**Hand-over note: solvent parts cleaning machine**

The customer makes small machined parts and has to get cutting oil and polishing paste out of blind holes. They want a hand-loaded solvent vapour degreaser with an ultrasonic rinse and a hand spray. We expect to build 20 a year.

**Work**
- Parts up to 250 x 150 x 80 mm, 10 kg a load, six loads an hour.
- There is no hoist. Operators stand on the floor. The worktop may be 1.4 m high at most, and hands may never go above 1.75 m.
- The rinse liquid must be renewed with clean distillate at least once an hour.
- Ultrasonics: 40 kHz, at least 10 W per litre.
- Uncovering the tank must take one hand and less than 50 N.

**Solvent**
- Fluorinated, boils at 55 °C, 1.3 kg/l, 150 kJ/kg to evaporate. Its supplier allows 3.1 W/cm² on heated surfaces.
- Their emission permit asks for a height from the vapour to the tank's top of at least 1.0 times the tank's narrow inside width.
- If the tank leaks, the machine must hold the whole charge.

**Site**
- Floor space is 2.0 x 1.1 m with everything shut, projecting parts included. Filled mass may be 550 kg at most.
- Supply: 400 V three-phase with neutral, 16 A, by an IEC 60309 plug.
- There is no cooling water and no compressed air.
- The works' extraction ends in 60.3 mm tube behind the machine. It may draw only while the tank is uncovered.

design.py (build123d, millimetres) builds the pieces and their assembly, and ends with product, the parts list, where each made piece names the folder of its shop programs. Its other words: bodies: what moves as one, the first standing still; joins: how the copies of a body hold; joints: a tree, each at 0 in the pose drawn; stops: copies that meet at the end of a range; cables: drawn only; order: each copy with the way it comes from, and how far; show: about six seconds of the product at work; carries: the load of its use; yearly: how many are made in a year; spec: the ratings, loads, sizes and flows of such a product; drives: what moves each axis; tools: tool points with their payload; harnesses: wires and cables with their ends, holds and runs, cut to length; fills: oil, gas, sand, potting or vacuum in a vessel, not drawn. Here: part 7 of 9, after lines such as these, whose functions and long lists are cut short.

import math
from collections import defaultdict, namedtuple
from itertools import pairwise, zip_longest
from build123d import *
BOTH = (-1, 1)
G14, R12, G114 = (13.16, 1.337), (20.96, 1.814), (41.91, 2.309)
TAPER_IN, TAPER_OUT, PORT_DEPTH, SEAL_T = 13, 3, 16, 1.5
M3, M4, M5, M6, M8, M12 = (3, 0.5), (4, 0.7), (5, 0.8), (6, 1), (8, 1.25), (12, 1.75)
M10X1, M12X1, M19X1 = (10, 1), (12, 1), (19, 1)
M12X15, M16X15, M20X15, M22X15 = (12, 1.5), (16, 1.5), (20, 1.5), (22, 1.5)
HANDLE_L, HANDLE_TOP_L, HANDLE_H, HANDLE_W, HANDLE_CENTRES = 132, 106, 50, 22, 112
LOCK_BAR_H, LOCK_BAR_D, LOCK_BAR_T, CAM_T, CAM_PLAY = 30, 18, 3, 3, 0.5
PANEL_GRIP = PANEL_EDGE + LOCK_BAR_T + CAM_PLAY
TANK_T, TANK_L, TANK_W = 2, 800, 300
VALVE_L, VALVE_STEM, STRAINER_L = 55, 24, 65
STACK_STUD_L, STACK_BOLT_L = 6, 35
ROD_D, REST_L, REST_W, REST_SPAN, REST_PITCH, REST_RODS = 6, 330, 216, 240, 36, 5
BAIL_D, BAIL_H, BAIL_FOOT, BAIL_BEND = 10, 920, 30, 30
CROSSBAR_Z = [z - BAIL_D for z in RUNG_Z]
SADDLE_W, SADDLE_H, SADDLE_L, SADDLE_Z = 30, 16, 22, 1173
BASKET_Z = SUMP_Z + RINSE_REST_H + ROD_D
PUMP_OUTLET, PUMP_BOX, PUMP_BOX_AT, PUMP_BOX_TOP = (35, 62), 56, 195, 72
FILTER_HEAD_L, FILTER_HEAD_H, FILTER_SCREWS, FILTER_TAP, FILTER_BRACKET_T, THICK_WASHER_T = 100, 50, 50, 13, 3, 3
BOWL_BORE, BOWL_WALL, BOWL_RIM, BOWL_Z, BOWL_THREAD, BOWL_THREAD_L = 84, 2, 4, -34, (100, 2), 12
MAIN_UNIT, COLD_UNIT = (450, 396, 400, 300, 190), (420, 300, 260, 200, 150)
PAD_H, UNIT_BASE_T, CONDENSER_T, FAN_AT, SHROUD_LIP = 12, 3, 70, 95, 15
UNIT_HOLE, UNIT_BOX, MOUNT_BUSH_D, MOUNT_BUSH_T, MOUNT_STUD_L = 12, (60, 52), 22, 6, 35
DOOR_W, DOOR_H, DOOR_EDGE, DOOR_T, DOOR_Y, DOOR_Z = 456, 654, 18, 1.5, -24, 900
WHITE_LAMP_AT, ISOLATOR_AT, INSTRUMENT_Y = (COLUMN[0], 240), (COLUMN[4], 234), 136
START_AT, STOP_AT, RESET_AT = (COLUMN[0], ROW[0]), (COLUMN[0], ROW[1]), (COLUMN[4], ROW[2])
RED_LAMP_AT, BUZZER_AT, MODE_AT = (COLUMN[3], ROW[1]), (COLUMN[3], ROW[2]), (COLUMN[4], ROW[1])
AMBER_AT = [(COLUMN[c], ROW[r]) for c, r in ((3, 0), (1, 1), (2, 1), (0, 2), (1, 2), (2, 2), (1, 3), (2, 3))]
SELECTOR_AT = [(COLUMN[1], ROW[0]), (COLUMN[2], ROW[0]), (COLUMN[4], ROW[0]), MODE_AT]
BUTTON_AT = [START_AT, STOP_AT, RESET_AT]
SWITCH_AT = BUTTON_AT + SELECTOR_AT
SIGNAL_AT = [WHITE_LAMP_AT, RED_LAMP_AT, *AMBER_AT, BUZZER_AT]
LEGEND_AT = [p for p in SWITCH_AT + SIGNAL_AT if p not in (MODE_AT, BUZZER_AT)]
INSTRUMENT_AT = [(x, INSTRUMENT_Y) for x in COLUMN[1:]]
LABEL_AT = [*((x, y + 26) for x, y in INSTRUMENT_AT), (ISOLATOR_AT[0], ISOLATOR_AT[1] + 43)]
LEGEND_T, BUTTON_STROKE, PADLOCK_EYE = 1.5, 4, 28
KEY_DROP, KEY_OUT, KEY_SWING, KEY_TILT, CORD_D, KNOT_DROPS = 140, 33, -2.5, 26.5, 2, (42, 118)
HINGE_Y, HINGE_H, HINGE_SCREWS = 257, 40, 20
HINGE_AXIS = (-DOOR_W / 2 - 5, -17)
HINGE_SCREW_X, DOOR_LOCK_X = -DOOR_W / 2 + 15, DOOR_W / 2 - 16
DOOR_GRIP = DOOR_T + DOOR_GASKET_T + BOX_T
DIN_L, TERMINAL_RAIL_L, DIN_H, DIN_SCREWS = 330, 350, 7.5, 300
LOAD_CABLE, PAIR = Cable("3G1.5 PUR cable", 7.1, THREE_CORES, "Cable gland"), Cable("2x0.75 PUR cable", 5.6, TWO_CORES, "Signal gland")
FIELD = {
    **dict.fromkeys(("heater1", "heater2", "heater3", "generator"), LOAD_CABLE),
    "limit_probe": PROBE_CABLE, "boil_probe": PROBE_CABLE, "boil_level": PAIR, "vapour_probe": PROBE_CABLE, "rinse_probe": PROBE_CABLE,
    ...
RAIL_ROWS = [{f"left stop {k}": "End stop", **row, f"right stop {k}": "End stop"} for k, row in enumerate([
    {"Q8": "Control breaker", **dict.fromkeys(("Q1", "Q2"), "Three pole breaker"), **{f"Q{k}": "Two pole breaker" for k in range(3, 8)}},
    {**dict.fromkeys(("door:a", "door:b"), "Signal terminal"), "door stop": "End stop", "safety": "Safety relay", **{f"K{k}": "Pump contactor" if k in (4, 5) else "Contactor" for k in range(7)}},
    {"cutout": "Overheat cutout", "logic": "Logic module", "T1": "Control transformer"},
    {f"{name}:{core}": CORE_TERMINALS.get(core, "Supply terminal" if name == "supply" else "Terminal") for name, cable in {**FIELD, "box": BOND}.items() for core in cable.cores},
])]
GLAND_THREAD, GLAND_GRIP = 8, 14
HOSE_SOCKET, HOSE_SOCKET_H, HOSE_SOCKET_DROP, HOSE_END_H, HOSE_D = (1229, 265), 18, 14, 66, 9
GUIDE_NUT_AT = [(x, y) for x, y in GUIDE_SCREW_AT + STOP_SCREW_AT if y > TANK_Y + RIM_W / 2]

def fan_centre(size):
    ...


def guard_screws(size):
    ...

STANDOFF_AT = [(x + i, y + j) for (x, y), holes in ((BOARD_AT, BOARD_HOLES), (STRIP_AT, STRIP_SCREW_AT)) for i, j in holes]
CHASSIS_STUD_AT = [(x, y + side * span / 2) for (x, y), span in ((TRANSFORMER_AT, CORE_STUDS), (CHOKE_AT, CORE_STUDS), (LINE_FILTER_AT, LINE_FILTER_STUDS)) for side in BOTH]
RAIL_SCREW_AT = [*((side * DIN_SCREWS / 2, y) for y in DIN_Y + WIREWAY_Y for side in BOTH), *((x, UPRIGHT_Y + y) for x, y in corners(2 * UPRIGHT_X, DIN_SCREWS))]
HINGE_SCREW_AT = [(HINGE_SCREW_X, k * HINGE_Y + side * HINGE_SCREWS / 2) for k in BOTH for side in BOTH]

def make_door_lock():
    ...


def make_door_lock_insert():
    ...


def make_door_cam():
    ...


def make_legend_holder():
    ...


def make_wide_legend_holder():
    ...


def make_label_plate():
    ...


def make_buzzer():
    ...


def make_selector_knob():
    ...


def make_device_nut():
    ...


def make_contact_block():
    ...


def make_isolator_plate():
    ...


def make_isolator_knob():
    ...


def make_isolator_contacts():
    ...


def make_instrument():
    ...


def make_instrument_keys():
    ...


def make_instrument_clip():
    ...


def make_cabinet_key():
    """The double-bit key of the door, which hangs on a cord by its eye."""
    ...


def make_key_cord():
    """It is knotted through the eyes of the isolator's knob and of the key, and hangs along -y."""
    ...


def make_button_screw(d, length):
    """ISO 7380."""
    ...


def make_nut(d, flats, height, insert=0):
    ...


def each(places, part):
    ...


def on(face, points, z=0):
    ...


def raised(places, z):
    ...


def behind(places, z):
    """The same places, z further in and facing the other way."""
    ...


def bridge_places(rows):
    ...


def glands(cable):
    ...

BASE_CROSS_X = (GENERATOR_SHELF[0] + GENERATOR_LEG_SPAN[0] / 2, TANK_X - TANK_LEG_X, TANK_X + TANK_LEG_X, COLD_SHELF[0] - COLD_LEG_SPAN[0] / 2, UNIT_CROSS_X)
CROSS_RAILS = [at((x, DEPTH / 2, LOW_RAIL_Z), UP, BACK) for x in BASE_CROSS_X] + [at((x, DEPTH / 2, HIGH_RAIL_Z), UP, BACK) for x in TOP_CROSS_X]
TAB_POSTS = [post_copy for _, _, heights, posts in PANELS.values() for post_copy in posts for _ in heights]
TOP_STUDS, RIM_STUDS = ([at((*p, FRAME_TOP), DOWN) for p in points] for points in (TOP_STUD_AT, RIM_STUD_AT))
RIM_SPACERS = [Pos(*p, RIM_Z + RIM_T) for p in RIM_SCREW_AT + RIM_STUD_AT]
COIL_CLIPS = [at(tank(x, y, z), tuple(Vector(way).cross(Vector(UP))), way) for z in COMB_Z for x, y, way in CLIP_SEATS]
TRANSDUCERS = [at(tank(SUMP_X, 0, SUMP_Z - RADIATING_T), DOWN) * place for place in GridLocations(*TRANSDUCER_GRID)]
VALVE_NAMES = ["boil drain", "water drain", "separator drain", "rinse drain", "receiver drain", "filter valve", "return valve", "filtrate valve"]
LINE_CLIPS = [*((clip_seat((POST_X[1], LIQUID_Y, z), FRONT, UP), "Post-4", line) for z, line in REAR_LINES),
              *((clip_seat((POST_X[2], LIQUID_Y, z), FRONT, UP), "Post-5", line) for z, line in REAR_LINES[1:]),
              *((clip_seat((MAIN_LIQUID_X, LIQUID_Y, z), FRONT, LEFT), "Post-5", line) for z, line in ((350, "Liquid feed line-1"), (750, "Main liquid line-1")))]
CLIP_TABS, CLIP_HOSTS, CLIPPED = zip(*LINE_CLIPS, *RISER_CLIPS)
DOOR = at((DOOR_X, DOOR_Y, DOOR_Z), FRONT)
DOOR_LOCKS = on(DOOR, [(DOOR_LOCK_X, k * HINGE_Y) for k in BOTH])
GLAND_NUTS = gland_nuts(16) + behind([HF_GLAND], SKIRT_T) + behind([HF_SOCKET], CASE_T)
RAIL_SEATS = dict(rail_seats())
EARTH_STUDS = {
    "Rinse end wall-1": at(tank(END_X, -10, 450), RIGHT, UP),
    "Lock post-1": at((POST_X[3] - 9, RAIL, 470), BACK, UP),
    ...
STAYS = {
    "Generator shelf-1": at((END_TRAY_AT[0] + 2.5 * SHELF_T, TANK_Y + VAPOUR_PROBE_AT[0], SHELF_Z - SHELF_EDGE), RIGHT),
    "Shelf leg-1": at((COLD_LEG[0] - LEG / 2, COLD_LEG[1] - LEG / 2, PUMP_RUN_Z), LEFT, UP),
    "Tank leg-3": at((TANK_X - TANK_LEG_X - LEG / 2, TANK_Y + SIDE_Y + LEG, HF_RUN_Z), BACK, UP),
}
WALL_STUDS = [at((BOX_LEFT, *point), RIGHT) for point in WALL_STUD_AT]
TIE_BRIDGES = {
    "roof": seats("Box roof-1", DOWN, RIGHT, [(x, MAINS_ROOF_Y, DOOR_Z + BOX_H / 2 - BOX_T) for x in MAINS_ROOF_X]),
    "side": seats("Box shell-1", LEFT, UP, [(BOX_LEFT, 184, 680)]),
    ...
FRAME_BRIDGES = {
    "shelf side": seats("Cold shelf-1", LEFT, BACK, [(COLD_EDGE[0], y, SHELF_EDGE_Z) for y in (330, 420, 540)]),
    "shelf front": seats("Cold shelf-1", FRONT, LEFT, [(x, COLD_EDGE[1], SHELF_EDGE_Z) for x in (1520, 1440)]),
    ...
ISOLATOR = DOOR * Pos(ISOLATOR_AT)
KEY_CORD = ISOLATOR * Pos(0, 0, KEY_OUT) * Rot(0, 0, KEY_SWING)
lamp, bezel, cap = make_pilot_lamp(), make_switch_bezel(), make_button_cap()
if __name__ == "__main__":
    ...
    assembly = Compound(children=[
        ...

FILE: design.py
        *each(behind(on(DOOR, HINGE_SCREW_AT), DOOR_T), make_button_screw(4, 6)),  # Hinge screw
        *each(DOOR_LOCKS, make_door_lock()),  # Door lock
        *each([place * Rot(0, 0, 30) for place in behind(DOOR_LOCKS, DOOR_T)], make_nut(12, 15, 3)),  # Door lock nut
        *each(DOOR_LOCKS, make_door_lock_insert()),  # Door lock insert
        *each([place * Rot(0, 0, 180) for place in raised(DOOR_LOCKS, -DOOR_GRIP)], make_door_cam()),  # Door cam
        *each(behind(DOOR_LOCKS, DOOR_GRIP + CAM_T), make_button_screw(4, 8)),  # Door cam screw
        *each(on(DOOR, LEGEND_AT), make_legend_holder()),  # Legend holder
        DOOR * Pos(MODE_AT) * make_wide_legend_holder(),  # Wide legend holder-1
        *each(on(DOOR, LABEL_AT), make_label_plate()),  # Label plate
        DOOR * Pos(*WHITE_LAMP_AT, LEGEND_T) * lamp,  # White lamp-1
        DOOR * Pos(*RED_LAMP_AT, LEGEND_T) * lamp,  # Red lamp-1
        *each(on(DOOR, AMBER_AT, LEGEND_T), lamp),  # Amber lamp
        DOOR * Pos(BUZZER_AT) * make_buzzer(),  # Buzzer-1
        *each(on(DOOR, SIGNAL_AT, -DOOR_T), make_device_nut()),  # Device nut
        *each(on(DOOR, BUTTON_AT, LEGEND_T), bezel),  # Button bezel
        DOOR * Pos(*START_AT, LEGEND_T) * cap,  # Start button-1
        DOOR * Pos(*STOP_AT, LEGEND_T) * cap,  # Stop button-1
        DOOR * Pos(*RESET_AT, LEGEND_T) * cap,  # Reset button-1
        *each(on(DOOR, SELECTOR_AT, LEGEND_T), bezel),  # Selector bezel
        *each(on(DOOR, SELECTOR_AT, LEGEND_T), make_selector_knob()),  # Selector knob
        *each(on(DOOR, SWITCH_AT, -DOOR_T), make_contact_block()),  # Contact block
        ISOLATOR * make_isolator_plate(),  # Isolator plate-1
        ISOLATOR * make_isolator_knob(),  # Isolator knob-1
        ISOLATOR * Pos(0, 0, -DOOR_T) * make_isolator_contacts(),  # Isolator contacts-1
        *each(on(DOOR, INSTRUMENT_AT), make_instrument()),  # Instrument
        *each(on(DOOR, [(x + 25, y) for x, y in INSTRUMENT_AT], 4), make_instrument_keys()),  # Instrument keys
        *each(on(DOOR, INSTRUMENT_AT, -DOOR_T), make_instrument_clip()),  # Instrument clip
        KEY_CORD * make_key_cord(),  # Key cord-1
        KEY_CORD * Pos(0, -KEY_DROP) * Rot(0, 0, KEY_TILT) * make_cabinet_key(),  # Cabinet key-1
    ])


# ---- Pieces

STAINLESS, BRUSHED, POLISHED, TUBE_FINISH = "stainless steel 304", "brushed stainless steel", "polished stainless steel", "stainless steel"
PALE, CABINET_GREY, BLACK, DEVICE_GREY = "#c3c8d6 paint", "#bfc4c3 paint", "black plastic", "light grey plastic"


def made(names, material=STAINLESS, finish=BRUSHED, **more):
    return {name: {"folder": name.lower().replace(" ", "_"), "material": material, "finish": finish, **more} for name in names.split(", ")}


def bought(name, finish, material, grams=None, *threads):
    return {"bought": name, "finish": finish, "material": material, **({"grams": grams} if grams else {}), **({"threads": list(threads)} if threads else {})}


def thread(size, a, b, outside):
    """From a to b: heights on the z axis, or points."""
    a, b = (list(p) if isinstance(p, tuple) else [0, 0, p] for p in (a, b))
    return {"male": outside, "d": size[0], "pitch": size[1], "from": a, "to": b}


def male(size, a, b):
    return thread(size, a, b, True)


def female(size, a, b):
    return thread(size, a, b, False)


def guard_threads(size):
    hub, _, axis = fan_centre(size)
    return [female(M5, (hub - SHROUD_LIP, y, axis + z), (hub, y, axis + z)) for y, z in guard_screws(size)]


TAPER = male(R12, TAPER_OUT, -TAPER_IN)
GUN_NAME = "solvent spray gun with spring-return trigger valve and lance 10 x 590"
VALVE_NAME = "ball valve R1/2 male, Rp1/2 female, stainless with PTFE seats"
GAUGE_NAME = "sight glass level gauge, 127 centres, with two hollow bolts G1/4 and PTFE seals"
PUMP_NAME = "magnetic-drive centrifugal pump with motor 230 V 90 W 2800 rpm and its thermal protector, Rp1/2"
MAIN_NAME = "air-cooled condensing unit 400 V 1800 W, 4.2 kW at +5 C, with fan motor and pressure switches"
COLD_NAME = "air-cooled condensing unit 230 V 450 W, 0.4 kW at -25 C, with fan motor and pressure switches"
UNIT_NAMES = [("Main", MAIN_NAME), ("Freeboard", COLD_NAME)]
DAMPER_NAME = "butterfly damper for tube 60.3, stainless, with rotary solenoid 24 V 18 W, 0.2 N m, its rectifier, return spring 0.05 N m and lead"
CASE_FAN_NAME, LINE_FILTER_NAME = "axial fan 80 x 25 with EC motor 230 V 5 W 2600 rpm", "EMC line filter 230 V 6 A, spade terminals 6.3"
ISOLATOR_NAME = "main isolator switch 3-pole 400 V 25 A, padlockable, 22 mm mounting"
BUTTON_NAME, SELECTOR_NAME = "push button switch 22 mm, spring return", "selector switch 22 mm, two positions"
PANEL_LOCK_NAME, DOOR_LOCK_NAME = "quarter-turn cam lock 19 x 16 with wing key", "quarter-turn lock with double-bit insert"
HEATER_NAME = "screw-in immersion heater G1 1/4, 230 V 1000 W, with terminal head and gland"
INLET_NAME = "mains inlet IEC 60309, 400 V 16 A, 3P+N+E, with hood and gland"
INSTRUMENT_NAME = "digital thermostat or timer 74 x 32, 24 V 3 W"
LAGGED = ("Coil link", "Separator suction", "Rinse suction", "Main suction", "Freeboard suction")
HARD_CLINCH = {"finish": "stainless steel", "material": "stainless steel 17-4PH"}  # age-hardened clinch nuts, sold for stainless sheet up to 90 HRB

PIECES = {
    **made("Front sill, Long rail, Base end rail, Top end rail, Cross rail, Post, Hinge post, Lock post, Shelf leg, Unit bearer, Tank leg", finish=TUBE_FINISH),
    **made("Panel tab, Clip tab, Left lock bar, Middle lock bar, Drip tray, Tray well, Well floor, Cold shelf, Generator shelf, Pump stool, Filter bracket, Foot bush, Panel pin"),
    **made("Hose socket", threads=[female(G14, HOSE_SOCKET_H, -HOSE_SOCKET_DROP)]),
    **made("Worktop, Lid liner, Holster collar, Holster tube, Holster cap, Holster drain"),
    **made("Lid shell, Handle tab, Left fascia, Middle fascia", finish=POLISHED),
    **made("Left access panel, Middle access panel, Pump panel, Left side panel, Right side panel, Left rear panel, Middle rear panel, Right rear panel", finish=PALE),
    **made("Nameplate", "aluminium 5052-H32", "anodised aluminium"),
    **made("Left lid guide, Right lid guide, Insulating sleeve", "PTFE", "white plastic"),
    **made("Rim gasket, Vessel gasket", "foam", "black rubber"),  # closed-cell EPDM sponge
    **made("Cleanout gasket, Heater gasket", "PTFE", "white plastic"),
    **made("Left lagging, Right lagging, Front lagging, Back lagging, Sump end lagging, Sump corner lagging, Sump front lagging, Sump back lagging, Sump floor lagging", "foam", "black rubber"),
    **made("Transducer skirt, Skirt front, Transducer cover, Long cable tray, Short cable tray, Inlet plate"),
    **made("Tank front, Tank back, Boil sump, Weir, Radiating floor, Rinse end wall, Trough floor, Trough front, Freeboard wall, Freeboard back, Tank deck, Lifting lug, Throat wall, Throat back, Rim flange"),
    **made("Extraction plenum, Duct stub, Extraction duct, Duct hanger, Leg sole, Leg cap, Heater boss, Pipe boss, Probe boss, Drain boss, Drain rail, Cleanout neck, Cleanout ring, Cleanout cover"),
    **made("Coil half, Coil clip, Rear coil clip, Rinse coil, Separator coil"),
    **made("Separator floor, Separator shell, Separator front, Separator baffle, Water standpipe, Receiver floor, Receiver shell, Vessel front, Vessel flange, Vessel lid, Vessel bracket"),
    **made("Condensate pipe, Separator vent, Receiver vent, Overflow pipe, Return trap, Boil drain pipe, Separator drain pipe, Rinse drain pipe, Receiver drain pipe"),
    **made("Spray suction pipe, Filter suction pipe, Filter feed pipe, Filter return pipe"),
    **made("Boil rest hoop, Rest bar, Rest cross rod, Rest rod, Basket, Basket bail, Bail rung, Bail crossbar, Basket saddle"),
    **made("Main liquid line, Coil link line, Main suction line, Freeboard liquid line, Freeboard suction line, Defrost line, Hot gas line, Electrode", "copper", "copper"),
    **made("Liquid feed line, Rinse liquid line, Valve nipple, Coil nipple, Rinse suction line, Separator suction line, Regulator line, Capacity line", "copper", "copper"),
    **made("Transducer cone", "aluminium 7075-T6", "aluminium"),
    **made("Back mass", finish=TUBE_FINISH),
    **made("Box shell, Box roof, Box floor, Box rim, Control door", "steel DC01", CABINET_GREY),
    **made("Mounting plate", "galvanised steel DX51D", "zinc steel"),
    **made("Generator chassis, Generator foot, Generator hood", "steel DC01", CABINET_GREY),
    **made("Heat sink", "aluminium 6063-T6", "aluminium"),
    **made("Generator board", "FR4", "green plastic"),
    **made("Primary winding, Secondary winding, Choke winding", "copper winding", "copper"),
    **made("Winding barrier, Primary margin, Secondary margin", "insulation winding", "yellow plastic"),
    **made("Core strap, Bypass pipe"),
    **made("Core pad", "rubber EPDM", "black rubber"),
    **made("Gauge lagging, Inlet lagging, Outlet lagging", "foam", "black rubber"),
    **made("Main air duct, Freeboard air duct", finish=PALE),
    **made("Lock cup, Lock cup end, Door loom bracket, Wall loom bracket", "steel DC01", CABINET_GREY),
    **made("Cable stay"),

    "Panel screw": {"bought": "ISO7380 M5x10", "finish": "stainless steel"}, "Panel cam screw": {"bought": "ISO4017 M5x8"},
    "Handle screw": {"bought": "ISO7380 M6x12", "finish": "stainless steel"}, "Plate screw": {"bought": "ISO7380 M6x12"}, "Box screw": {"bought": "ISO7380 M6x16"},
    "Rail screw": {"bought": "ISO7380 M4x6"}, "Hinge screw": {"bought": "ISO7380 M4x6"}, "Door cam screw": {"bought": "ISO7380 M4x8"},
    "Guide screw": {"bought": "ISO10642 M5x16", "finish": "stainless steel"}, "Stop screw": {"bought": "ISO4762 M5x16", "finish": "stainless steel"},
    "Pump screw": {"bought": "ISO4762 M6x12", "finish": "stainless steel"}, "Filter screw": {"bought": "ISO4762 M6x16", "finish": "stainless steel"},
    "Cleanout bolt": {"bought": "ISO4017 M6x16", "finish": "stainless steel"}, "Clip screw": {"bought": "ISO4017 M5x8", "finish": "stainless steel"},
    "Cover screw": {"bought": "ISO7380 M4x6", "finish": "stainless steel"}, "Cover nut": {"bought": "CLINCH M4", **HARD_CLINCH},
    "Floor washer": {"bought": "ISO7089 M8"}, "Floor nut": {"bought": "ISO7040 M8"}, "Foot nut": {"bought": "ISO4035 M12"}, "Worktop nut": {"bought": "ISO4032 M6"},
    "Stool nut": {"bought": "CLINCH M6", **HARD_CLINCH}, "Guide nut": {"bought": "CLINCH M5", **HARD_CLINCH}, "Plate standoff": {"bought": "STANDOFF M6x12"},
    "Rim spacer": {"bought": "ISO7089 M10", "finish": "stainless steel", "material": STAINLESS}, "Bracket screw": {"bought": "ISO4017 M6x16", "finish": "stainless steel"},
    **{f"{name} stud": bought(f"weld stud ISO 13918 M{size[0]} x {length}", "stainless steel", STAINLESS, None, male(size, 1, length))
       for name, size, length in (("Floor", M8, 20), ("Mount", M8, MOUNT_STUD_L), ("Worktop", M6, 12), ("Rim", M6, 16))},
    "Worktop washer": bought("wide washer ISO 7093 M6", "stainless steel", STAINLESS), "Filter washer": bought("thick washer DIN 7349 M6", "stainless steel", STAINLESS),
    "Transducer stud": bought("weld stud M10 x 1 x 6", "stainless steel", STAINLESS, None, male(M10X1, 0, STACK_STUD_L)),
    "Transducer bolt": bought("socket cap screw M10 x 1 x 35, 12.9", "blackened steel", "alloy steel 42CrMo4", None, male(M10X1, 0, -STACK_BOLT_L)),
    "Rivet nut": bought("flush rivet nut M6", "stainless steel", STAINLESS, None, female(M6, 0, 14)),
    "Box spacer": bought("thick washer DIN 7349 M6", "zinc steel", "mild steel S235"),
    "Levelling foot": bought("levelling foot 40, M12", "stainless steel", STAINLESS, None, male(M12, 10, 56)),
    "Lid handle": bought("bow handle 132, M6 at 112", BLACK, "PA6-GF30", 60, *(female(M6, (side * HANDLE_CENTRES / 2, 0, 0), (side * HANDLE_CENTRES / 2, 0, 12)) for side in BOTH)),
    "Star knob": bought("star knob screw 32, M6 x 14", BLACK, "PA6-GF30", 16, male(M6, 0, -14)),
    "Rubber mount": bought("anti-vibration pad 40 x 12", "black rubber", "rubber NR"),
    "Mount bush": bought("anti-vibration collar bush 22 x 12 for M8", "black rubber", "rubber NR"),
    "Shelf grommet": bought("grommet 8 for a hole of 16", "black rubber", "rubber EPDM"),
    "Lid magnet": bought("disc magnet 20 x 5", "chrome", "magnet SmCo"),
    "Lid switch": bought("magnetic reed switch 24 V 1 A, normally open, with M12 connector", BLACK, "PA6-GF30", 40),
    "Piezo ring": bought("piezo ceramic ring 38 x 15 x 5", "#d9cfae plastic", "ceramic PZT", 36),

    "Panel lock": bought(PANEL_LOCK_NAME, "chrome", "zinc", 35, male(M19X1, 0, 1 - PANEL_GRIP)),
    "Panel lock plug": bought(PANEL_LOCK_NAME, "chrome", "zinc", 22, female(M5, 0.2 - PANEL_GRIP - CAM_T, 9 - PANEL_GRIP)),
    "Panel lock wing": bought(PANEL_LOCK_NAME, "chrome", "zinc", 12),
    "Panel lock nut": bought("lock nut M19 x 1", "zinc steel", "mild steel S235", None, female(M19X1, 0, 4)),
    "Panel cam": bought("lock tongue 38, square 7", "zinc steel", "mild steel S235"),
    "Door lock": bought(DOOR_LOCK_NAME, BLACK, "PA6-GF30", 8, male(M12X1, 0, 0.6 - DOOR_GRIP)),
    "Door lock insert": bought(DOOR_LOCK_NAME, "chrome", "zinc", 6, female(M4, 0.2 - DOOR_GRIP - CAM_T, 0)),
    "Door lock nut": bought("lock nut M12 x 1", "zinc steel", "mild steel S235", None, female(M12X1, 0, 3)),
    "Door cam": bought("lock tongue 18, square 6", "zinc steel", "mild steel S235"),
    "Hinge frame leaf": bought("frame leaf of an enclosure hinge 40", "black paint", "zinc", 50),
    "Hinge pin": bought("knurled hinge pin 5 x 40", "blackened steel", "steel C45"),

    "Hinge door leaf": bought("door leaf of an enclosure hinge 40", "black paint", "zinc", 60, *(female(M4, *((HINGE_SCREW_X - HINGE_AXIS[0], HINGE_AXIS[1] - deep, side * HINGE_SCREWS / 2) for deep in (0, 5.2))) for side in BOTH)),
    "Door gasket": bought("self-adhesive EPDM foam seal 7 x 6", "black rubber", "foam"),
    "Cabinet key": bought("double-bit cabinet key", "chrome", "zinc", 30),
    "Key cord": bought("braided cord 2, knotted", "#2b3f8f plastic", "fabric"),

    "Gun body": bought(GUN_NAME, "brass", "brass CW617N", 380),
    "Gun valve cap": bought(GUN_NAME, BLACK, "PA6-GF30", 15),
    "Gun trigger": bought(GUN_NAME, "chrome", STAINLESS, 35),
    "Trigger grip": bought(GUN_NAME, BLACK, "PA6-GF30", 20),
    "Gun inlet": bought(GUN_NAME, "stainless steel", STAINLESS, 45),
    "Lance": bought(GUN_NAME, "#8f8562 paint", "brass C260", 240),
    "Hose end": bought("swivel hose end G1/4 for braided PTFE hose DN6", "stainless steel", STAINLESS, 70, male(G14, 0, -11)),

    "Immersion heater": bought(HEATER_NAME, "stainless steel", "stainless steel 316", 900, male(G114, 0, -18)),
    "Heater cap": bought(HEATER_NAME, "stainless steel", "stainless steel 316", 50),
    "Level switch": bought("float level switch R1/2, 24 V, with M12 connector", "stainless steel", "stainless steel 316", 110, TAPER),
    "Temperature probe": bought("Pt100 temperature sensor G1/4, with M12 connector", "stainless steel", "stainless steel 316", 55, male(G14, 0, -12)),
    "Vapour switch": bought("temperature switch G1/4, 24 V, shuts at 45 C, with M12 connector", "stainless steel", "stainless steel 316", 55, male(G14, 0, -12)),
    "Limit probe": {**bought("Pt100 temperature sensor in bendable mineral-insulated cable 3, with M12 connector", "stainless steel", "stainless steel 316", 20), "flexible": True},
    "Probe gland": bought("compression fitting G1/4 x 3, bored through", "stainless steel", "stainless steel 316", None, male(G14, 0, -12)),
    "Limit strap": {**bought("stainless strap clip 12 x 0.5", "stainless steel", "stainless steel 316"), "flexible": True},
    "Seal ring": bought("sealing ring DIN 7603 A for G1/4, PTFE", "white plastic", "PTFE"),
    "Drain plug": bought("hexagon plug R1/2", "stainless steel", "stainless steel 316", None, TAPER),
    "Gauge body": bought(GAUGE_NAME, "stainless steel", "stainless steel 316"), "Gauge glass": bought(GAUGE_NAME, "clear", "glass"),
    "Gauge bolt": bought(GAUGE_NAME, "stainless steel", "stainless steel 316", None, male(G14, 0, -12)),
    "Ball valve": bought(VALVE_NAME, "stainless steel", "stainless steel 316", 210, TAPER, female(R12, VALVE_L, VALVE_L - 15)),
    "Valve lever": bought(VALVE_NAME, "blue paint", "stainless steel 316", 60),
    "Straight fitting": bought("compression fitting R1/2 x 16", "stainless steel", "stainless steel 316", None, TAPER),
    "Elbow fitting": bought("compression elbow fitting R1/2 x 16", "stainless steel", "stainless steel 316", None, TAPER),
    "Riser tee": bought("compression run tee fitting R1/2 x 10 x 10", "stainless steel", "stainless steel 316", None, TAPER),
    "Orifice fitting": bought("compression fitting G1/4 x 10 with orifice 1.2", "stainless steel", "stainless steel 316", None, male(G14, 0, -12)),
    "Riser head fitting": bought("compression fitting G1/4 x 10", "stainless steel", "stainless steel 316", None, male(G14, 0, -12)),
    "Spray riser": {**bought("braided PTFE hose DN7 with tube ends 10", "stainless steel", "PTFE", 260), "flexible": True},
    "Holster hose": {**bought("convoluted PTFE hose DN8 with plain cuffs 10 x 1, least bend radius 25", "white plastic", "PTFE"), "flexible": True},
    "Ear clip": {**bought("one-ear hose clip 10 x 7", "stainless steel", STAINLESS), "flexible": True},
    "Damper body": bought(DAMPER_NAME, "stainless steel", STAINLESS, 1600), "Damper disc": bought(DAMPER_NAME, "stainless steel", STAINLESS, 80),
    "Duct coupling": bought("grip clamp coupling for tube 60.3, with EPDM sleeve", "stainless steel", STAINLESS, 350),
    "Line clip": {**bought("P clip DIN 3016, 8 x 12", "stainless steel", STAINLESS), "flexible": True},
    "Riser clip": {**bought("P clip DIN 3016, 10 x 12", "stainless steel", STAINLESS), "flexible": True},
    "Strainer": bought("Y strainer R1/2, mesh 0.5", "stainless steel", "stainless steel 316", 280, TAPER, female(R12, STRAINER_L, STRAINER_L - 15)),
    "Pump": bought(PUMP_NAME, "#2f5d8c paint", "stainless steel 316", 4700, female(R12, 0, 15), female(R12, (0, PUMP_OUTLET[1], PUMP_OUTLET[0]), (0, PUMP_OUTLET[1] - 15, PUMP_OUTLET[0]))),
    "Pump impeller": bought(PUMP_NAME, "stainless steel", "stainless steel 316", 300), "Pump lid": bought(PUMP_NAME, "#2f5d8c paint", "aluminium 5052-H32"),
    "Filter head": bought("head of a filter housing Rp1/2", POLISHED, "stainless steel 316", 1400, male(BOWL_THREAD, BOWL_Z + BOWL_THREAD_L, BOWL_Z),
                          *(female(R12, (side * FILTER_HEAD_L / 2, 0, 0), (side * (FILTER_HEAD_L / 2 - 14), 0, 0)) for side in BOTH),
                          *(female(M6, (side * FILTER_SCREWS / 2, 0, FILTER_HEAD_H / 2), (side * FILTER_SCREWS / 2, 0, FILTER_HEAD_H / 2 - FILTER_TAP)) for side in BOTH)),
    "Filter bowl": bought("bowl of a filter housing, 250 long", POLISHED, "stainless steel 316"),
    "Filter ring": bought("ring nut M100 x 2 of a filter housing", POLISHED, "stainless steel 316", None, female(BOWL_THREAD, BOWL_Z + BOWL_THREAD_L, BOWL_Z - BOWL_RIM)),
    "Filter seal": bought("O-ring 79 x 3, FEP-encapsulated silicone", "#b5482f rubber", "silicone"),
    "Filter cartridge": bought("pleated mesh filter cartridge 64 x 27 x 250, 10 micron", "stainless steel", "stainless steel 316", 350),

    "Main condenser": bought(MAIN_NAME, "dark grey paint", "steel DC01", 15000, *guard_threads(MAIN_UNIT)),
    "Main compressor": bought(MAIN_NAME, "black paint", "steel DC01", 27000),
    "Main fan": bought(MAIN_NAME, "aluminium", "aluminium 5052-H32", 400),
    "Freeboard condenser": bought(COLD_NAME, "dark grey paint", "steel DC01", 8000, *guard_threads(COLD_UNIT)),
    "Freeboard compressor": bought(COLD_NAME, "black paint", "steel DC01", 13000),
    "Freeboard fan": bought(COLD_NAME, "aluminium", "aluminium 5052-H32", 250),
    **{f"{name} terminal lid": bought(unit, BLACK, "PA6 V0") for name, unit in UNIT_NAMES},
    **{f"{name} fan guard": bought(unit, "zinc steel", "mild steel S235") for name, unit in UNIT_NAMES},
    **{f"{name} guard screw": bought(unit, "zinc steel", "bolt steel 23MnB4", None, male(M5, 0, -12)) for name, unit in UNIT_NAMES},
    "Expansion valve": bought("thermostatic expansion valve, solder ends 8 x 16", "brass", "brass CW617N", 300),
    "Valve phial": bought("phial 12 x 40 on the capillary of its expansion valve", "copper", "copper", 25),
    "Phial strap": {**bought("copper strap clip 12 x 0.5", "copper", "copper"), "flexible": True},
    "Hot gas tee": bought("hot-gas side connector, solder ends 16 x 16 x 8", "brass", "brass CW617N"),
    "Defrost valve": bought("hot-gas solenoid valve, normally shut, coil 24 V 10 W with plug lead, solder ends 8", "brass", "brass CW617N", 350),
    "Rinse valve": bought("liquid-line solenoid valve, normally shut, coil 24 V 10 W with plug lead, solder ends 8", "brass", "brass CW617N", 350),
    "Capacity regulator": bought("hot-gas bypass regulator, solder ends 8", "brass", "brass CW617N", 400),
    **{f"{name} lagging": bought("slit closed-cell pipe lagging 16 x 9, cut to length", "black rubber", "foam") for name in LAGGED},
    **{f"{name} air seal": bought("self-adhesive EPDM foam strip 10 x 10, cut to length", "black rubber", "foam") for name in ("Main", "Freeboard")},
    "Solder sleeve": bought("copper solder coupling 16", "copper", "copper"),
    "Solder elbow": bought("copper solder elbow 16", "copper", "copper"),
    "Suction tee": bought("copper solder tee 16", "copper", "copper"), "Liquid tee": bought("copper solder tee 8", "copper", "copper"),

    "Generator fan frame": bought(CASE_FAN_NAME, BLACK, "PBT-GF30 V0", 80), "Generator fan": bought(CASE_FAN_NAME, BLACK, "PBT-GF30 V0", 30),
    "Line filter": bought(LINE_FILTER_NAME, BLACK, "cast epoxy", 45), "Line filter can": bought(LINE_FILTER_NAME, "zinc steel", "steel DC01", 25),
    "Bridge rectifier": bought("bridge rectifier GBPC2510, spade terminals 6.3", BLACK, "epoxy moulding compound", 20), "Rectifier screw": {"bought": "ISO7380 M4x20"},
    "Power transistor": bought("MOSFET C3M0120090D, TO-247", BLACK, "epoxy moulding compound", 6),
    "Insulating wafer": bought("alumina wafer 22 x 28 x 1 for TO-247", "white plastic", "ceramic alumina", 2),
    "Thermal switch": bought("thermal cut-out switch 85 C, normally closed, stud M4", BLACK, "bakelite", 8, male(M4, 0, -6)),
    "Transformer core": bought("ferrite core half E 55/28/21, N87", "dark grey paint", "ferrite", 108),
    "Choke core": bought("ferrite core half E 55/28/21, N87, gapped 1", "dark grey paint", "ferrite", 106),
    "Coil former": bought("bobbin for E 55/28/21", BLACK, "PBT-GF30 V0"),
    "Terminal strip": bought("terminal strip, 3 poles, 4 mm2", "white plastic", "PA6 V0", 18),
    "Hood nut": {"bought": "CLINCH M4"}, "Hood screw": {"bought": "ISO7380 M4x6"}, "Fan screw": {"bought": "ISO7380 M4x35"}, "Fan nut": {"bought": "ISO10511 M4"},
    "Sink screw": {"bought": "ISO7380 M4x10"}, "Transistor screw": {"bought": "ISO7380 M3x12"}, "Board standoff": {"bought": "STANDOFF M3x12"}, "Board screw": {"bought": "ISO7380 M3x6"},
    "Chassis stud": {"bought": "STUD M4x10"}, "Chassis nut": {"bought": "ISO4032 M4"},

    "Generator inlet": bought("appliance inlet IEC 60320 C14, 230 V 10 A, snap-in for sheet 1.5, with spade terminals 6.3", BLACK, "PA6 V0", 12),
    "Generator socket": bought("panel socket M12 S-coded, 12 A, thread M16 x 1.5, with solder cups", "chrome", "brass CW617N", 25, male(M16X15, 0, -GLAND_THREAD)),
    **{name: {"bought": "GLAND M16"} for name in ("Cable gland", "Signal gland")}, "Earth gland": {"bought": "GLAND M12"},
    **{name: bought("cable gland M20 x 1.5, for 6 to 13", DEVICE_GREY, "PA6", None, male(M20X15, 0, -GLAND_THREAD)) for name in ("Unit gland", "Power gland")},
    **{name: bought(f"gland lock nut M{size[0]} x 1.5", DEVICE_GREY, "PA6", None, female(size, 0, 4)) for name, size in (("Gland nut", M16X15), ("Power gland nut", M20X15), ("Earth gland nut", M12X15))},
    **{name: bought(f"DIN rail EN 60715 35 x 7.5 x {length}", "zinc steel", "steel DC01") for name, length in (("DIN rail", DIN_L), ("Terminal rail", TERMINAL_RAIL_L))},
    "Wireway": bought("slotted wiring duct 25 x 80 x 330", "grey plastic", "PVC"), "Wireway cover": bought("wiring duct cover 25 x 330", "grey plastic", "PVC"),
    "Upright wireway": bought("slotted wiring duct 25 x 80 x 445", "grey plastic", "PVC"), "Upright cover": bought("wiring duct cover 25 x 445", "grey plastic", "PVC"),
    "Tie bridge": bought("weld-on bridge 28 x 6 for cable ties", CABINET_GREY, "steel DC01"),
    "Frame bridge": bought("weld-on bridge 28 x 6 for cable ties, stainless", "stainless steel", STAINLESS),
    "Earth stud": bought("weld stud ISO 13918 M6 x 12", "stainless steel", STAINLESS, None, male(M6, 1, 12)),
    "Earth lug": bought("crimp ring terminal DIN 46234, M6, for 2.5 to 6 mm2", "zinc steel", "copper"),
    "Earth lock washer": bought("toothed lock washer DIN 6797 A, M6", "stainless steel", "stainless spring steel 301"),
    "Earth washer": {"bought": "ISO7089 M6"}, "Earth nut": {"bought": "ISO4032 M6"}, "Inlet screw": {"bought": "ISO7380 M5x10", "finish": "stainless steel"},
    "Supply inlet": bought(INLET_NAME, "#c0281e plastic", "PA6 V0", 150), "Inlet hood": bought(INLET_NAME, DEVICE_GREY, "PA6 V0", 30),
    "Three pole breaker": bought("circuit breaker 3-pole 400 V 10 A, with rail clip", "white plastic", "PA6 V0", 340),
    "Two pole breaker": bought("circuit breaker 2-pole 230 V 6 A, with rail clip", "white plastic", "PA6 V0", 220),
    "Control breaker": bought("circuit breaker 1-pole 24 V 6 A, with rail clip", "white plastic", "PA6 V0", 110),
    "Contactor": bought("contactor 3-pole 9 A, 1 NO and 1 NC mirror contact, coil 24 V, with rail clip", "dark grey plastic", "PA6 V0", 320),
    "Pump contactor": bought("modular contactor 2-pole 20 A, coil 24 V, with rail clip", DEVICE_GREY, "PA6 V0", 130),
    "Safety relay": bought("safety relay 24 V, with rail clip", "yellow plastic", "PA6 V0", 180),
    "Control transformer": bought("control transformer 230/24 V 160 VA, with rail clip", "dark grey plastic", "PA6 V0", 2600),
    "Logic module": bought("logic module 24 V, 16 inputs and 16 relays on two commons, with rail clip", DEVICE_GREY, "PC V0", 450),
    "Overheat cutout": bought("safety temperature limiter 24 V with hand reset, with rail clip", DEVICE_GREY, "PC V0", 160),
    "Terminal": bought("terminal block 4 mm2, grey, with rail clip", "grey plastic", "PA6 V0", 9),
    "Supply terminal": bought("terminal block 4 mm2, orange, with warning cover and rail clip", "orange plastic", "PA6 V0", 10),
    "Signal terminal": bought("terminal block 1.5 mm2, grey, with rail clip", "grey plastic", "PA6 V0", 6),
    "Screen terminal": bought("earth terminal block 1.5 mm2 for screens, bonded to the rail by its rail clip", "green plastic", "PA6 V0", 9),
    "Neutral terminal": bought("terminal block 4 mm2, blue, with rail clip", "blue plastic", "PA6 V0", 9),
    "Earth terminal": bought("earth terminal block 4 mm2, bonded to the rail by its rail clip", "green plastic", "PA6 V0", 15),
    "End stop": bought("end bracket with screwed rail clip", "grey plastic", "PA6 V0", 12),

    "Legend holder": bought("legend holder 30 x 45 for 22 mm devices", BLACK, "PA6"),
    "Wide legend holder": bought("legend holder 52 x 18 for 22 mm devices", BLACK, "PA6"),
    "Label plate": bought("self-adhesive label plate 52 x 18", BLACK, "ABS"),
    "White lamp": bought("LED pilot lamp 22 mm 24 V 0.5 W, white", "white plastic", "PC", 18, male(M22X15, 0, -20)),
    "Red lamp": bought("LED pilot lamp 22 mm 24 V 0.5 W, red", "#c0101e plastic", "PC", 18, male(M22X15, 0, -20)),
    "Amber lamp": bought("LED pilot lamp 22 mm 24 V 0.5 W, amber", "#e08c0a plastic", "PC", 18, male(M22X15, 0, -20)),
    "Buzzer": bought("buzzer 22 mm 24 V 0.5 W", BLACK, "PC", 20, male(M22X15, 0, -20)),
    "Device nut": bought("fixing nut M22 x 1.5", BLACK, "PA6", None, female(M22X15, 0, -7)),
    "Button bezel": bought(BUTTON_NAME, "chrome", "zinc", 25, male(M22X15, 0, -20)),
    "Start button": bought(BUTTON_NAME, "#2f9c6c plastic", "PC", 5),
    "Stop button": bought(BUTTON_NAME, "#c0101e plastic", "PC", 5),
    "Reset button": bought(BUTTON_NAME, "#2a78d8 plastic", "PC", 5),
    "Selector bezel": bought(SELECTOR_NAME, "chrome", "zinc", 25, male(M22X15, 0, -20)),
    "Selector knob": bought(SELECTOR_NAME, "#aeb8bc plastic", "PC", 8),
    "Contact block": bought("contact block 1 NO + 1 NC with fixing collar M22", "dark grey plastic", "PA6 V0", 30, female(M22X15, 0, -20)),
    "Isolator plate": bought(ISOLATOR_NAME, "#e8a012 plastic", "PA6 V0", 35, male(M22X15, 0, -16)),
    "Isolator knob": bought(ISOLATOR_NAME, "#9c1020 plastic", "PA6 V0", 35),
    "Isolator contacts": bought("isolator contact block 3-pole 400 V 25 A with fixing collar M22", "dark grey plastic", "PA6 V0", 140, female(M22X15, 0, -20)),
    "Instrument": bought(INSTRUMENT_NAME, BLACK, "PC V0", 120),
    "Instrument keys": bought(INSTRUMENT_NAME, "grey plastic", "PC V0", 2),
    "Instrument clip": bought("panel clip for a 71 x 29 instrument", BLACK, "PA6"),
}


# ---- Copies that belong together

def n(name, first, last=None):
    """Copies 1 to first of a piece, or first to last."""
    return [f"{name}-{k}" for k in (range(first, last + 1) if last else range(1, first + 1))]


def ones(names):
    return [f"{name}-1" for name in names.split(", ")]


def joined(kind, these, those):
    """Each of these to one copy, or pair by pair."""
    return [[a, b, kind] for a, b in zip(these, [those] * len(these) if isinstance(those, str) else those)]


def brazed(*copies):
    """A refrigerant line, joint by joint."""
    return joined("solder", copies[:-1], copies[1:])


def twice(copies):
    return [copy for copy in copies for _ in BOTH]


def numbered(pieces):
    """The copies of a list of pieces, as they are counted."""
    return [f"{name}-{pieces[:k + 1].count(name)}" for k, name in enumerate(pieces)]


def rail_copies(rail):
    """What stands on a rail, from left to right."""
    return [RAIL_COPIES[tag] for tag in RAIL_ROWS[rail]]


def bridge_rows(piece, rows):
    """Each row's bridges: the copy, the copy that it is welded to, and its place."""
    copies = iter(n(piece, len(bridge_places(rows))))
    return {name: [(next(copies), *seat) for seat in row] for name, row in rows.items()}


def bridges(*rows):
    return [copy for row in rows for copy, _, _ in BRIDGES[row]]


def earth_point(k):
    return [f"Earth {name}-{k}" for name in ("stud", "lug", "washer", "lock washer", "nut")]


def stack_parts(k):
    return [f"Insulating sleeve-{k}", *(f"{name}-{layer}" for layer in (k, k + STACKS) for name in ("Piezo ring", "Electrode")), f"Back mass-{k}", f"Transducer bolt-{k}"]


SIDES = ("left", "middle")
BUTTONS = ("start", "stop", "reset")
SELECTORS = ("ultrasonics selector", "filter selector", "spray selector", "mode selector")
SIGNALS = [*ones("White lamp, Red lamp"), *n("Amber lamp", len(AMBER_AT)), "Buzzer-1"]
LEGENDS = [*n("Legend holder", len(LEGEND_AT)), "Wide legend holder-1", *n("Label plate", len(LABEL_AT))]
BEHIND_DOOR = [*n("Device nut", len(SIGNAL_AT)), *n("Contact block", len(SWITCH_AT)), "Isolator contacts-1", *n("Instrument clip", 4), *n("Door lock nut", 2)]
RAIL_COPIES = dict(zip(RAIL_SEATS, numbered([name for name, _, _ in RAIL_SEATS.values()])))
GLAND_COPIES = dict(zip(FIELD, numbered([cable.gland for cable in FIELD.values()])))
SKIRT_GLAND = f"Cable gland-{len(glands(LOAD_CABLE)) + 1}"
*BOX_GLAND_NUTS, SKIRT_NUT, SOCKET_NUT = n("Gland nut", len(GLAND_NUTS))
BRIDGES = bridge_rows("Tie bridge", TIE_BRIDGES) | bridge_rows("Frame bridge", FRAME_BRIDGES)
BRACKET_STUDS, BRACKET_NUTS = (n(name, len(CHASSIS_STUD_AT) + 1, len(CHASSIS_STUD_AT) + len(WALL_STUDS)) for name in ("Chassis stud", "Chassis nut"))
ON_DOOR = [*bridges("mains", "trunk", "branch"), "Door loom bracket-1"]
DIN_RAILS = [*n("DIN rail", 3), "Terminal rail-1"]
RAIL_SCREWS = n("Rail screw", len(RAIL_SCREW_AT))
BASE_RAILS, TOP_RAILS = n("Base end rail", 2) + n("Cross rail", len(BASE_CROSS_X)), n("Top end rail", 2) + n("Cross rail", len(BASE_CROSS_X) + 1, len(CROSS_RAILS))
FRONT_POSTS, REAR_POSTS = [*n("Post", 2), "Hinge post-1", "Lock post-1"], n("Post", 3, 6)
DRAIN_PIPES = ["Boil drain pipe-1", *n("Separator drain pipe", 2), "Rinse drain pipe-1", "Receiver drain pipe-1"]
DUCT_HALVES = n("Main air duct", 2) + n("Freeboard air duct", 2)
TRANSFORMER_LAYERS = [*n("Primary margin", 2), *ones("Primary winding, Winding barrier"), *n("Secondary margin", 2), "Secondary winding-1"]
RUNGS, CROSSBARS, RINSE_RODS = n("Bail rung", 2), n("Bail crossbar", 4), n("Rest rod", REST_RODS + 1, 2 * REST_RODS)
STACKS = len(TRANSDUCERS)
LOWER_HALVES, UPPER_HALVES = (n("Coil half", 4)[k::2] for k in (0, 1))

BODIES = {
    "frame": ["Front sill-1"],
    "lid": [*ones("Lid shell, Lid liner, Lid magnet, Handle tab, Lid handle"), *n("Handle screw", 2)],
    "basket": [*ones("Basket, Basket bail"), *RUNGS, *CROSSBARS], "damper": ["Damper disc-1"],
    "gun": ones("Gun body, Gun valve cap, Gun inlet, Lance"),
    "trigger": ones("Gun trigger, Trigger grip"),
    "door": [*ones("Control door, Door gasket, Isolator plate"), *n("Hinge door leaf", 2), *n("Hinge screw", 4), *n("Door lock", 2), *LEGENDS, *SIGNALS, *BEHIND_DOOR,
             *n("Button bezel", 3), *n("Selector bezel", 4), *n("Instrument", 4), *n("Instrument keys", 4), *ON_DOOR, *earth_point(4)],
    "isolator": ["Isolator knob-1"], "key": ones("Cabinet key, Key cord"),
    **{f"door lock {k}": [f"Door lock insert-{k}", f"Door cam-{k}", f"Door cam screw-{k}"] for k in (1, 2)},
    **{name: [f"{name.capitalize()} button-1"] for name in BUTTONS},
    **{name: [f"Selector knob-{k}"] for k, name in enumerate(SELECTORS, 1)},
    **{f"{side} panel": [f"{side.capitalize()} access panel-1", *n("Panel pin", 2 * k - 1, 2 * k), f"Panel lock-{k}", f"Panel lock nut-{k}"] for k, side in enumerate(SIDES, 1)},
    **{f"{side} lock": [f"Panel lock plug-{k}", f"Panel lock wing-{k}", f"Panel cam-{k}", f"Panel cam screw-{k}"] for k, side in enumerate(SIDES, 1)},
    **{name: [f"Valve lever-{k}"] for k, name in enumerate(VALVE_NAMES, 1)},
    "spray pump": ["Pump impeller-1"], "filter pump": ["Pump impeller-2"], "main fan": ["Main fan-1"], "freeboard fan": ["Freeboard fan-1"], "generator fan": ["Generator fan-1"],
}

# Welds are TIG, with gas backing on all that is wetted; studs are stud welded. The tank is pickled, passivated and leak tested before anything is glued to it.
# Each transducer is bolted up with 40 N m and measured on the bench, and only then screwed on its stud into wet epoxy.
# The screws of cams, hinges, pumps and the lid's stops are set with thread locker.
# On the refrigerant lines "solder" is silver brazing by torch
# On the solvent pipes "crimp" is a ferrule under the nut of a compression fitting, which can be undone
JOINS = [
    *joined("weld", [*BASE_RAILS, *FRONT_POSTS], "Front sill-1"),
    *joined("weld", [*BASE_RAILS, *REAR_POSTS], "Long rail-1"),
    *joined("weld", [*TOP_RAILS, *FRONT_POSTS], "Long rail-2"),
    *joined("weld", [*TOP_RAILS, *REAR_POSTS], "Long rail-3"),
    *joined("weld", n("Foot bush", 4), twice(n("Base end rail", 2))),
    *joined("weld", n("Panel tab", len(TAB_POSTS)), TAB_POSTS),
    *joined("weld", n("Clip tab", len(CLIP_TABS)), CLIP_HOSTS),
    *joined("weld", FRONT_POSTS[:2], "Left lock bar-1"), *joined("weld", FRONT_POSTS[1:3], "Middle lock bar-1"),
    *joined("weld", [*BASE_RAILS, *n("Shelf leg", 8), *n("Pump stool", 2), *n("Floor stud", 8), *n("Unit bearer", 2), "Tray well-1"], "Drip tray-1"),
    ["Well floor-1", "Tray well-1", "weld"], *joined("weld", n("Mount stud", 4), twice(n("Unit bearer", 2))),
    *joined("weld", [*n("Shelf leg", 4), *n("Mount stud", 5, 8)], "Cold shelf-1"),
    *joined("weld", [*n("Shelf leg", 5, 8), *n("Floor stud", 9, 12)], "Generator shelf-1"),
    ["Duct hanger-1", "Long rail-3", "weld"],
    *joined("press", n("Stool nut", 8), twice(twice(n("Pump stool", 2)))),
    *joined("crimp", n("Rivet nut", 6), twice(ones("Hinge post, Lock post, Hinge post"))),

    *joined("weld", [*n("Worktop stud", len(TOP_STUDS)), *n("Rim stud", len(RIM_STUDS)), "Hose socket-1", "Holster collar-1"], "Worktop-1"),
    *joined("weld", ones("Holster collar, Holster cap"), "Holster tube-1"),
    *joined("press", n("Guide nut", len(GUIDE_NUT_AT)), "Worktop-1"),
    *joined("weld", ones("Lid liner, Handle tab"), "Lid shell-1"), ["Lid magnet-1", "Lid liner-1", "glue"],
    *joined("weld", DUCT_HALVES, "Right side panel-1"), *joined("weld", DUCT_HALVES[::2], DUCT_HALVES[1::2]),
    *joined("glue", ones("Main air seal, Freeboard air seal"), ones("Main condenser, Freeboard condenser")),
    ["Nameplate-1", "Middle fascia-1", "glue"],
    *joined("weld", n("Panel pin", 4), twice(ones("Left access panel, Middle access panel"))),

    *joined("weld", [*ones("Boil sump, Weir, Radiating floor, Rinse end wall, Trough front, Cleanout neck"), *n("Rest bar", 2), *n("Tank leg", 2), *n("Probe boss", 5, 6)], "Tank front-1"),
    ["Cleanout ring-1", "Cleanout neck-1", "weld"],
    *joined("weld", [*ones("Boil sump, Weir, Radiating floor, Rinse end wall, Trough floor"), *n("Rest bar", 2), *n("Tank leg", 3, 4), *n("Vessel bracket", 4), "Pipe boss-6"], "Tank back-1"),
    *joined("weld", [*ones("Weir, Trough floor, Pipe boss, Boil drain pipe"), *n("Heater boss", 3), *n("Probe boss", 2)], "Boil sump-1"),
    *joined("weld", [*ones("Weir, Rinse end wall, Rinse drain pipe, Transducer skirt, Skirt front"), *n("Transducer stud", STACKS)], "Radiating floor-1"),
    ["Skirt front-1", "Transducer skirt-1", "weld"], *joined("press", n("Cover nut", 4), twice(ones("Skirt front, Transducer skirt"))),
    *joined("weld", [*ones("Trough front, Rinse coil"), *n("Pipe boss", 3, 5), "Probe boss-3", "Probe boss-10"], "Rinse end wall-1"), ["Trough front-1", "Trough floor-1", "weld"],
    *joined("weld", [*ones("Trough floor, Trough front, Freeboard back, Tank deck, Holster drain"), *n("Coil clip", len(COIL_CLIPS)), *n("Lifting lug", 2), "Probe boss-4"], "Freeboard wall-1"),
    *joined("weld", [*ones("Trough floor, Tank deck, Separator vent, Receiver vent"), *n("Coil half", 4), *n("Rear coil clip", 4)], "Freeboard back-1"), *joined("weld", LOWER_HALVES, UPPER_HALVES),
    *joined("weld", [*ones("Tank deck, Throat back, Rim flange"), *n("Basket saddle", 4)], "Throat wall-1"), *joined("weld", n("Rim spacer", len(RIM_SPACERS)), "Rim flange-1"),
    *joined("weld", [*ones("Tank deck, Rim flange, Extraction plenum"), *n("Basket saddle", 5, 8)], "Throat back-1"),
    ["Duct stub-1", "Extraction plenum-1", "weld"], *joined("clamp", ones("Duct stub, Damper body, Damper body, Extraction duct"), twice(n("Duct coupling", 2))),
    *joined("weld", n("Leg sole", 4) + n("Leg cap", 4), 2 * n("Tank leg", 4)),
    *joined("weld", [*ones("Separator floor, Separator front, Separator baffle, Separator coil, Vessel flange, Condensate pipe, Overflow pipe, Separator vent"), *n("Probe boss", 7, 8)], "Separator shell-1"),
    *joined("weld", [*ones("Separator floor, Separator baffle, Vessel flange"), *n("Vessel bracket", 2)], "Separator front-1"),
    *joined("weld", ["Water standpipe-1", *n("Separator drain pipe", 2)], "Separator floor-1"),
    *joined("weld", [*ones("Receiver floor, Overflow pipe, Receiver vent"), "Vessel front-1", "Vessel flange-2", "Pipe boss-2", "Pipe boss-7", "Probe boss-9"], "Receiver shell-1"),
    *joined("weld", ["Receiver floor-1", "Vessel flange-2", *n("Vessel bracket", 3, 4)], "Vessel front-1"),
    *joined("weld", ["Receiver drain pipe-1", "Pipe boss-8"], "Receiver floor-1"),
    ["Condensate pipe-1", "Trough floor-1", "weld"],
    *joined("weld", [*n("Tank leg", 2), *n("Drain boss", 5)], "Drain rail-1"), *joined("weld", DRAIN_PIPES, n("Drain boss", 5)),
    *joined("glue", n("Transducer cone", STACKS), "Radiating floor-1"),
    *joined("glue", ones("Left lagging, Right lagging, Front lagging"), "Freeboard wall-1"), *joined("glue", ones("Back lagging, Inlet lagging, Outlet lagging"), "Freeboard back-1"),
    *joined("glue", ones("Sump end lagging, Sump floor lagging"), "Boil sump-1"),
    *joined("glue", ones("Sump front lagging, Sump back lagging, Gauge lagging, Sump corner lagging"), 2 * ones("Tank front, Tank back")),
    *(pair for hoop in n("Boil rest hoop", 2) for pair in [*joined("weld", n("Rest rod", REST_RODS), hoop), [hoop, "Boil sump-1", "rests"]]),
    *(pair for cross_rod in n("Rest cross rod", 2) for pair in joined("weld", RINSE_RODS, cross_rod)), *(pair for bar in n("Rest bar", 2) for pair in joined("rests", RINSE_RODS, bar)),
    *joined("weld", ["Basket-1", *RUNGS], "Basket bail-1"), *joined("weld", CROSSBARS, twice(RUNGS)),

    *joined("crimp", n("Elbow fitting", 2), "Return trap-1"),
    *joined("crimp", ["Elbow fitting-3", "Straight fitting-1"], "Spray suction pipe-1"),
    *joined("crimp", n("Straight fitting", 2, 3), "Filter suction pipe-1"),
    *joined("crimp", n("Straight fitting", 4, 5), "Filter return pipe-1"),
    *joined("crimp", ["Elbow fitting-4", "Straight fitting-6"], "Filter feed pipe-1"),
    *joined("crimp", ones("Riser tee, Riser head fitting"), "Spray riser-1"), *joined("crimp", ones("Riser tee, Orifice fitting"), "Bypass pipe-1"),
    *joined("clamp", n("Ear clip", 2), "Holster hose-1"), *joined("crimp", 2 * ["Holster hose-1"], ones("Holster cap, Holster drain")),
    ["Probe gland-1", "Limit probe-1", "crimp"], *joined("clamp", 2 * ["Limit strap-1"], ["Limit probe-1", "Immersion heater-2"]),
    *joined("clamp", n("Line clip", len(LINE_CLIPS)) + n("Riser clip", 2), CLIPPED),
    *joined("clamp", 2 * n("Phial strap", 3), [*n("Valve phial", 3), "Separator suction line-1", LOWER_HALVES[1], "Rinse suction line-1"]),
    *([f"{name} lagging-1", f"{name} line-1", "glue"] for name in LAGGED),
    *brazed(*ones("Main compressor, Liquid feed line, Liquid tee, Main liquid line, Expansion valve, Hot gas tee"), UPPER_HALVES[0]),
    *brazed(LOWER_HALVES[0], "Solder sleeve-1", "Coil link line-1", "Solder sleeve-3", "Separator coil-1", "Solder sleeve-4", *ones("Separator suction line, Suction tee, Main suction line, Main compressor")),
    *brazed(*ones("Liquid tee, Rinse liquid line, Rinse valve, Valve nipple"), "Expansion valve-3", "Coil nipple-1", "Solder elbow-2", *ones("Rinse coil, Solder elbow, Rinse suction line, Suction tee")),
    *brazed(*ones("Main compressor, Regulator line, Capacity regulator, Capacity line, Hot gas tee")),
    *brazed(*ones("Freeboard compressor, Freeboard liquid line"), "Expansion valve-2", "Hot gas tee-2", UPPER_HALVES[1]),
    *brazed(LOWER_HALVES[1], "Solder sleeve-2", *ones("Freeboard suction line, Freeboard compressor, Hot gas line, Defrost valve, Defrost line"), "Hot gas tee-2"),

    *joined("weld", n("Generator foot", 2), "Generator chassis-1"),
    *joined("press", [*n("Hood nut", 4), *n("Board standoff", len(STANDOFF_AT)), *n("Chassis stud", len(CHASSIS_STUD_AT))], "Generator chassis-1"),
    *joined("solder", n("Power transistor", 2), "Generator board-1"), *joined("glue", n("Core pad", 2), ones("Transformer core, Choke core")),
    *joined("glue", [*TRANSFORMER_LAYERS[:-1], *n("Transformer core", 2)], "Coil former-1"), ["Secondary winding-1", "Winding barrier-1", "glue"],
    *joined("glue", ["Choke winding-1", *n("Choke core", 2)], "Coil former-2"),

    *joined("weld", ones("Box roof, Box floor, Box rim"), "Box shell-1"), *joined("weld", [*ones("Box roof, Box floor"), *n("Lock cup", 2), *n("Lock cup end", 4)], "Box rim-1"),
    *joined("weld", n("Lock cup end", 4), twice(n("Lock cup", 2))),
    *joined("press", n("Plate standoff", 4) + BRACKET_STUDS, "Box shell-1"), *joined("press", n("Hinge pin", 2), n("Hinge frame leaf", 2)),
    *(pair for k, rail in enumerate(DIN_RAILS) for pair in joined("clamp", rail_copies(k), rail)),
    ["Generator inlet-1", "Generator chassis-1", "snap"],
    *joined("snap", [*n("Wireway cover", 4), *n("Upright cover", 2)], [*n("Wireway", 4), *n("Upright wireway", 2)]),
    *joined("weld", n("Tank leg", 2), "Long cable tray-1"), *joined("weld", n("Shelf leg", 2), "Short cable tray-1"), ["Inlet plate-1", "Post-6", "weld"],
    *joined("weld", ["Shelf leg-6", "Shelf leg-8"], "Short cable tray-2"), *joined("weld", n("Cable stay", len(STAYS)), STAYS),
    *joined("weld", n("Earth stud", len(EARTH_STUDS)), EARTH_STUDS),
    *([copy, host, "weld"] for row in BRIDGES.values() for copy, host, _ in row), ["Door loom bracket-1", "Control door-1", "weld"],
    *joined("glue", ["Door gasket-1", *n("Label plate", len(LABEL_AT))], "Control door-1"),
    *joined("clamp", n("Instrument clip", 4), n("Instrument", 4)), *joined("tie", ones("Cabinet key, Isolator knob"), "Key cord-1"),
]


# ---- What moves

def joint(name, kind, base, place, axis, span=None, **more):
    point = place.position if isinstance(place, Location) else place
    return {"name": name, "type": kind, "on": base, "moves": name, "at": list(point), "axis": list(axis), **({"range": span} if span else {}), **more}


DOOR_SWING, BASKET_LIFT, GUN_LIFT, PANEL_TIP = 112.5, 1020, 340, 8
FREEBOARD_LIFT, VAPOUR_LIFT = (SADDLE_Z + TANK_T + BAIL_D / 2 - BASKET_Z - z for z in CROSSBAR_Z)
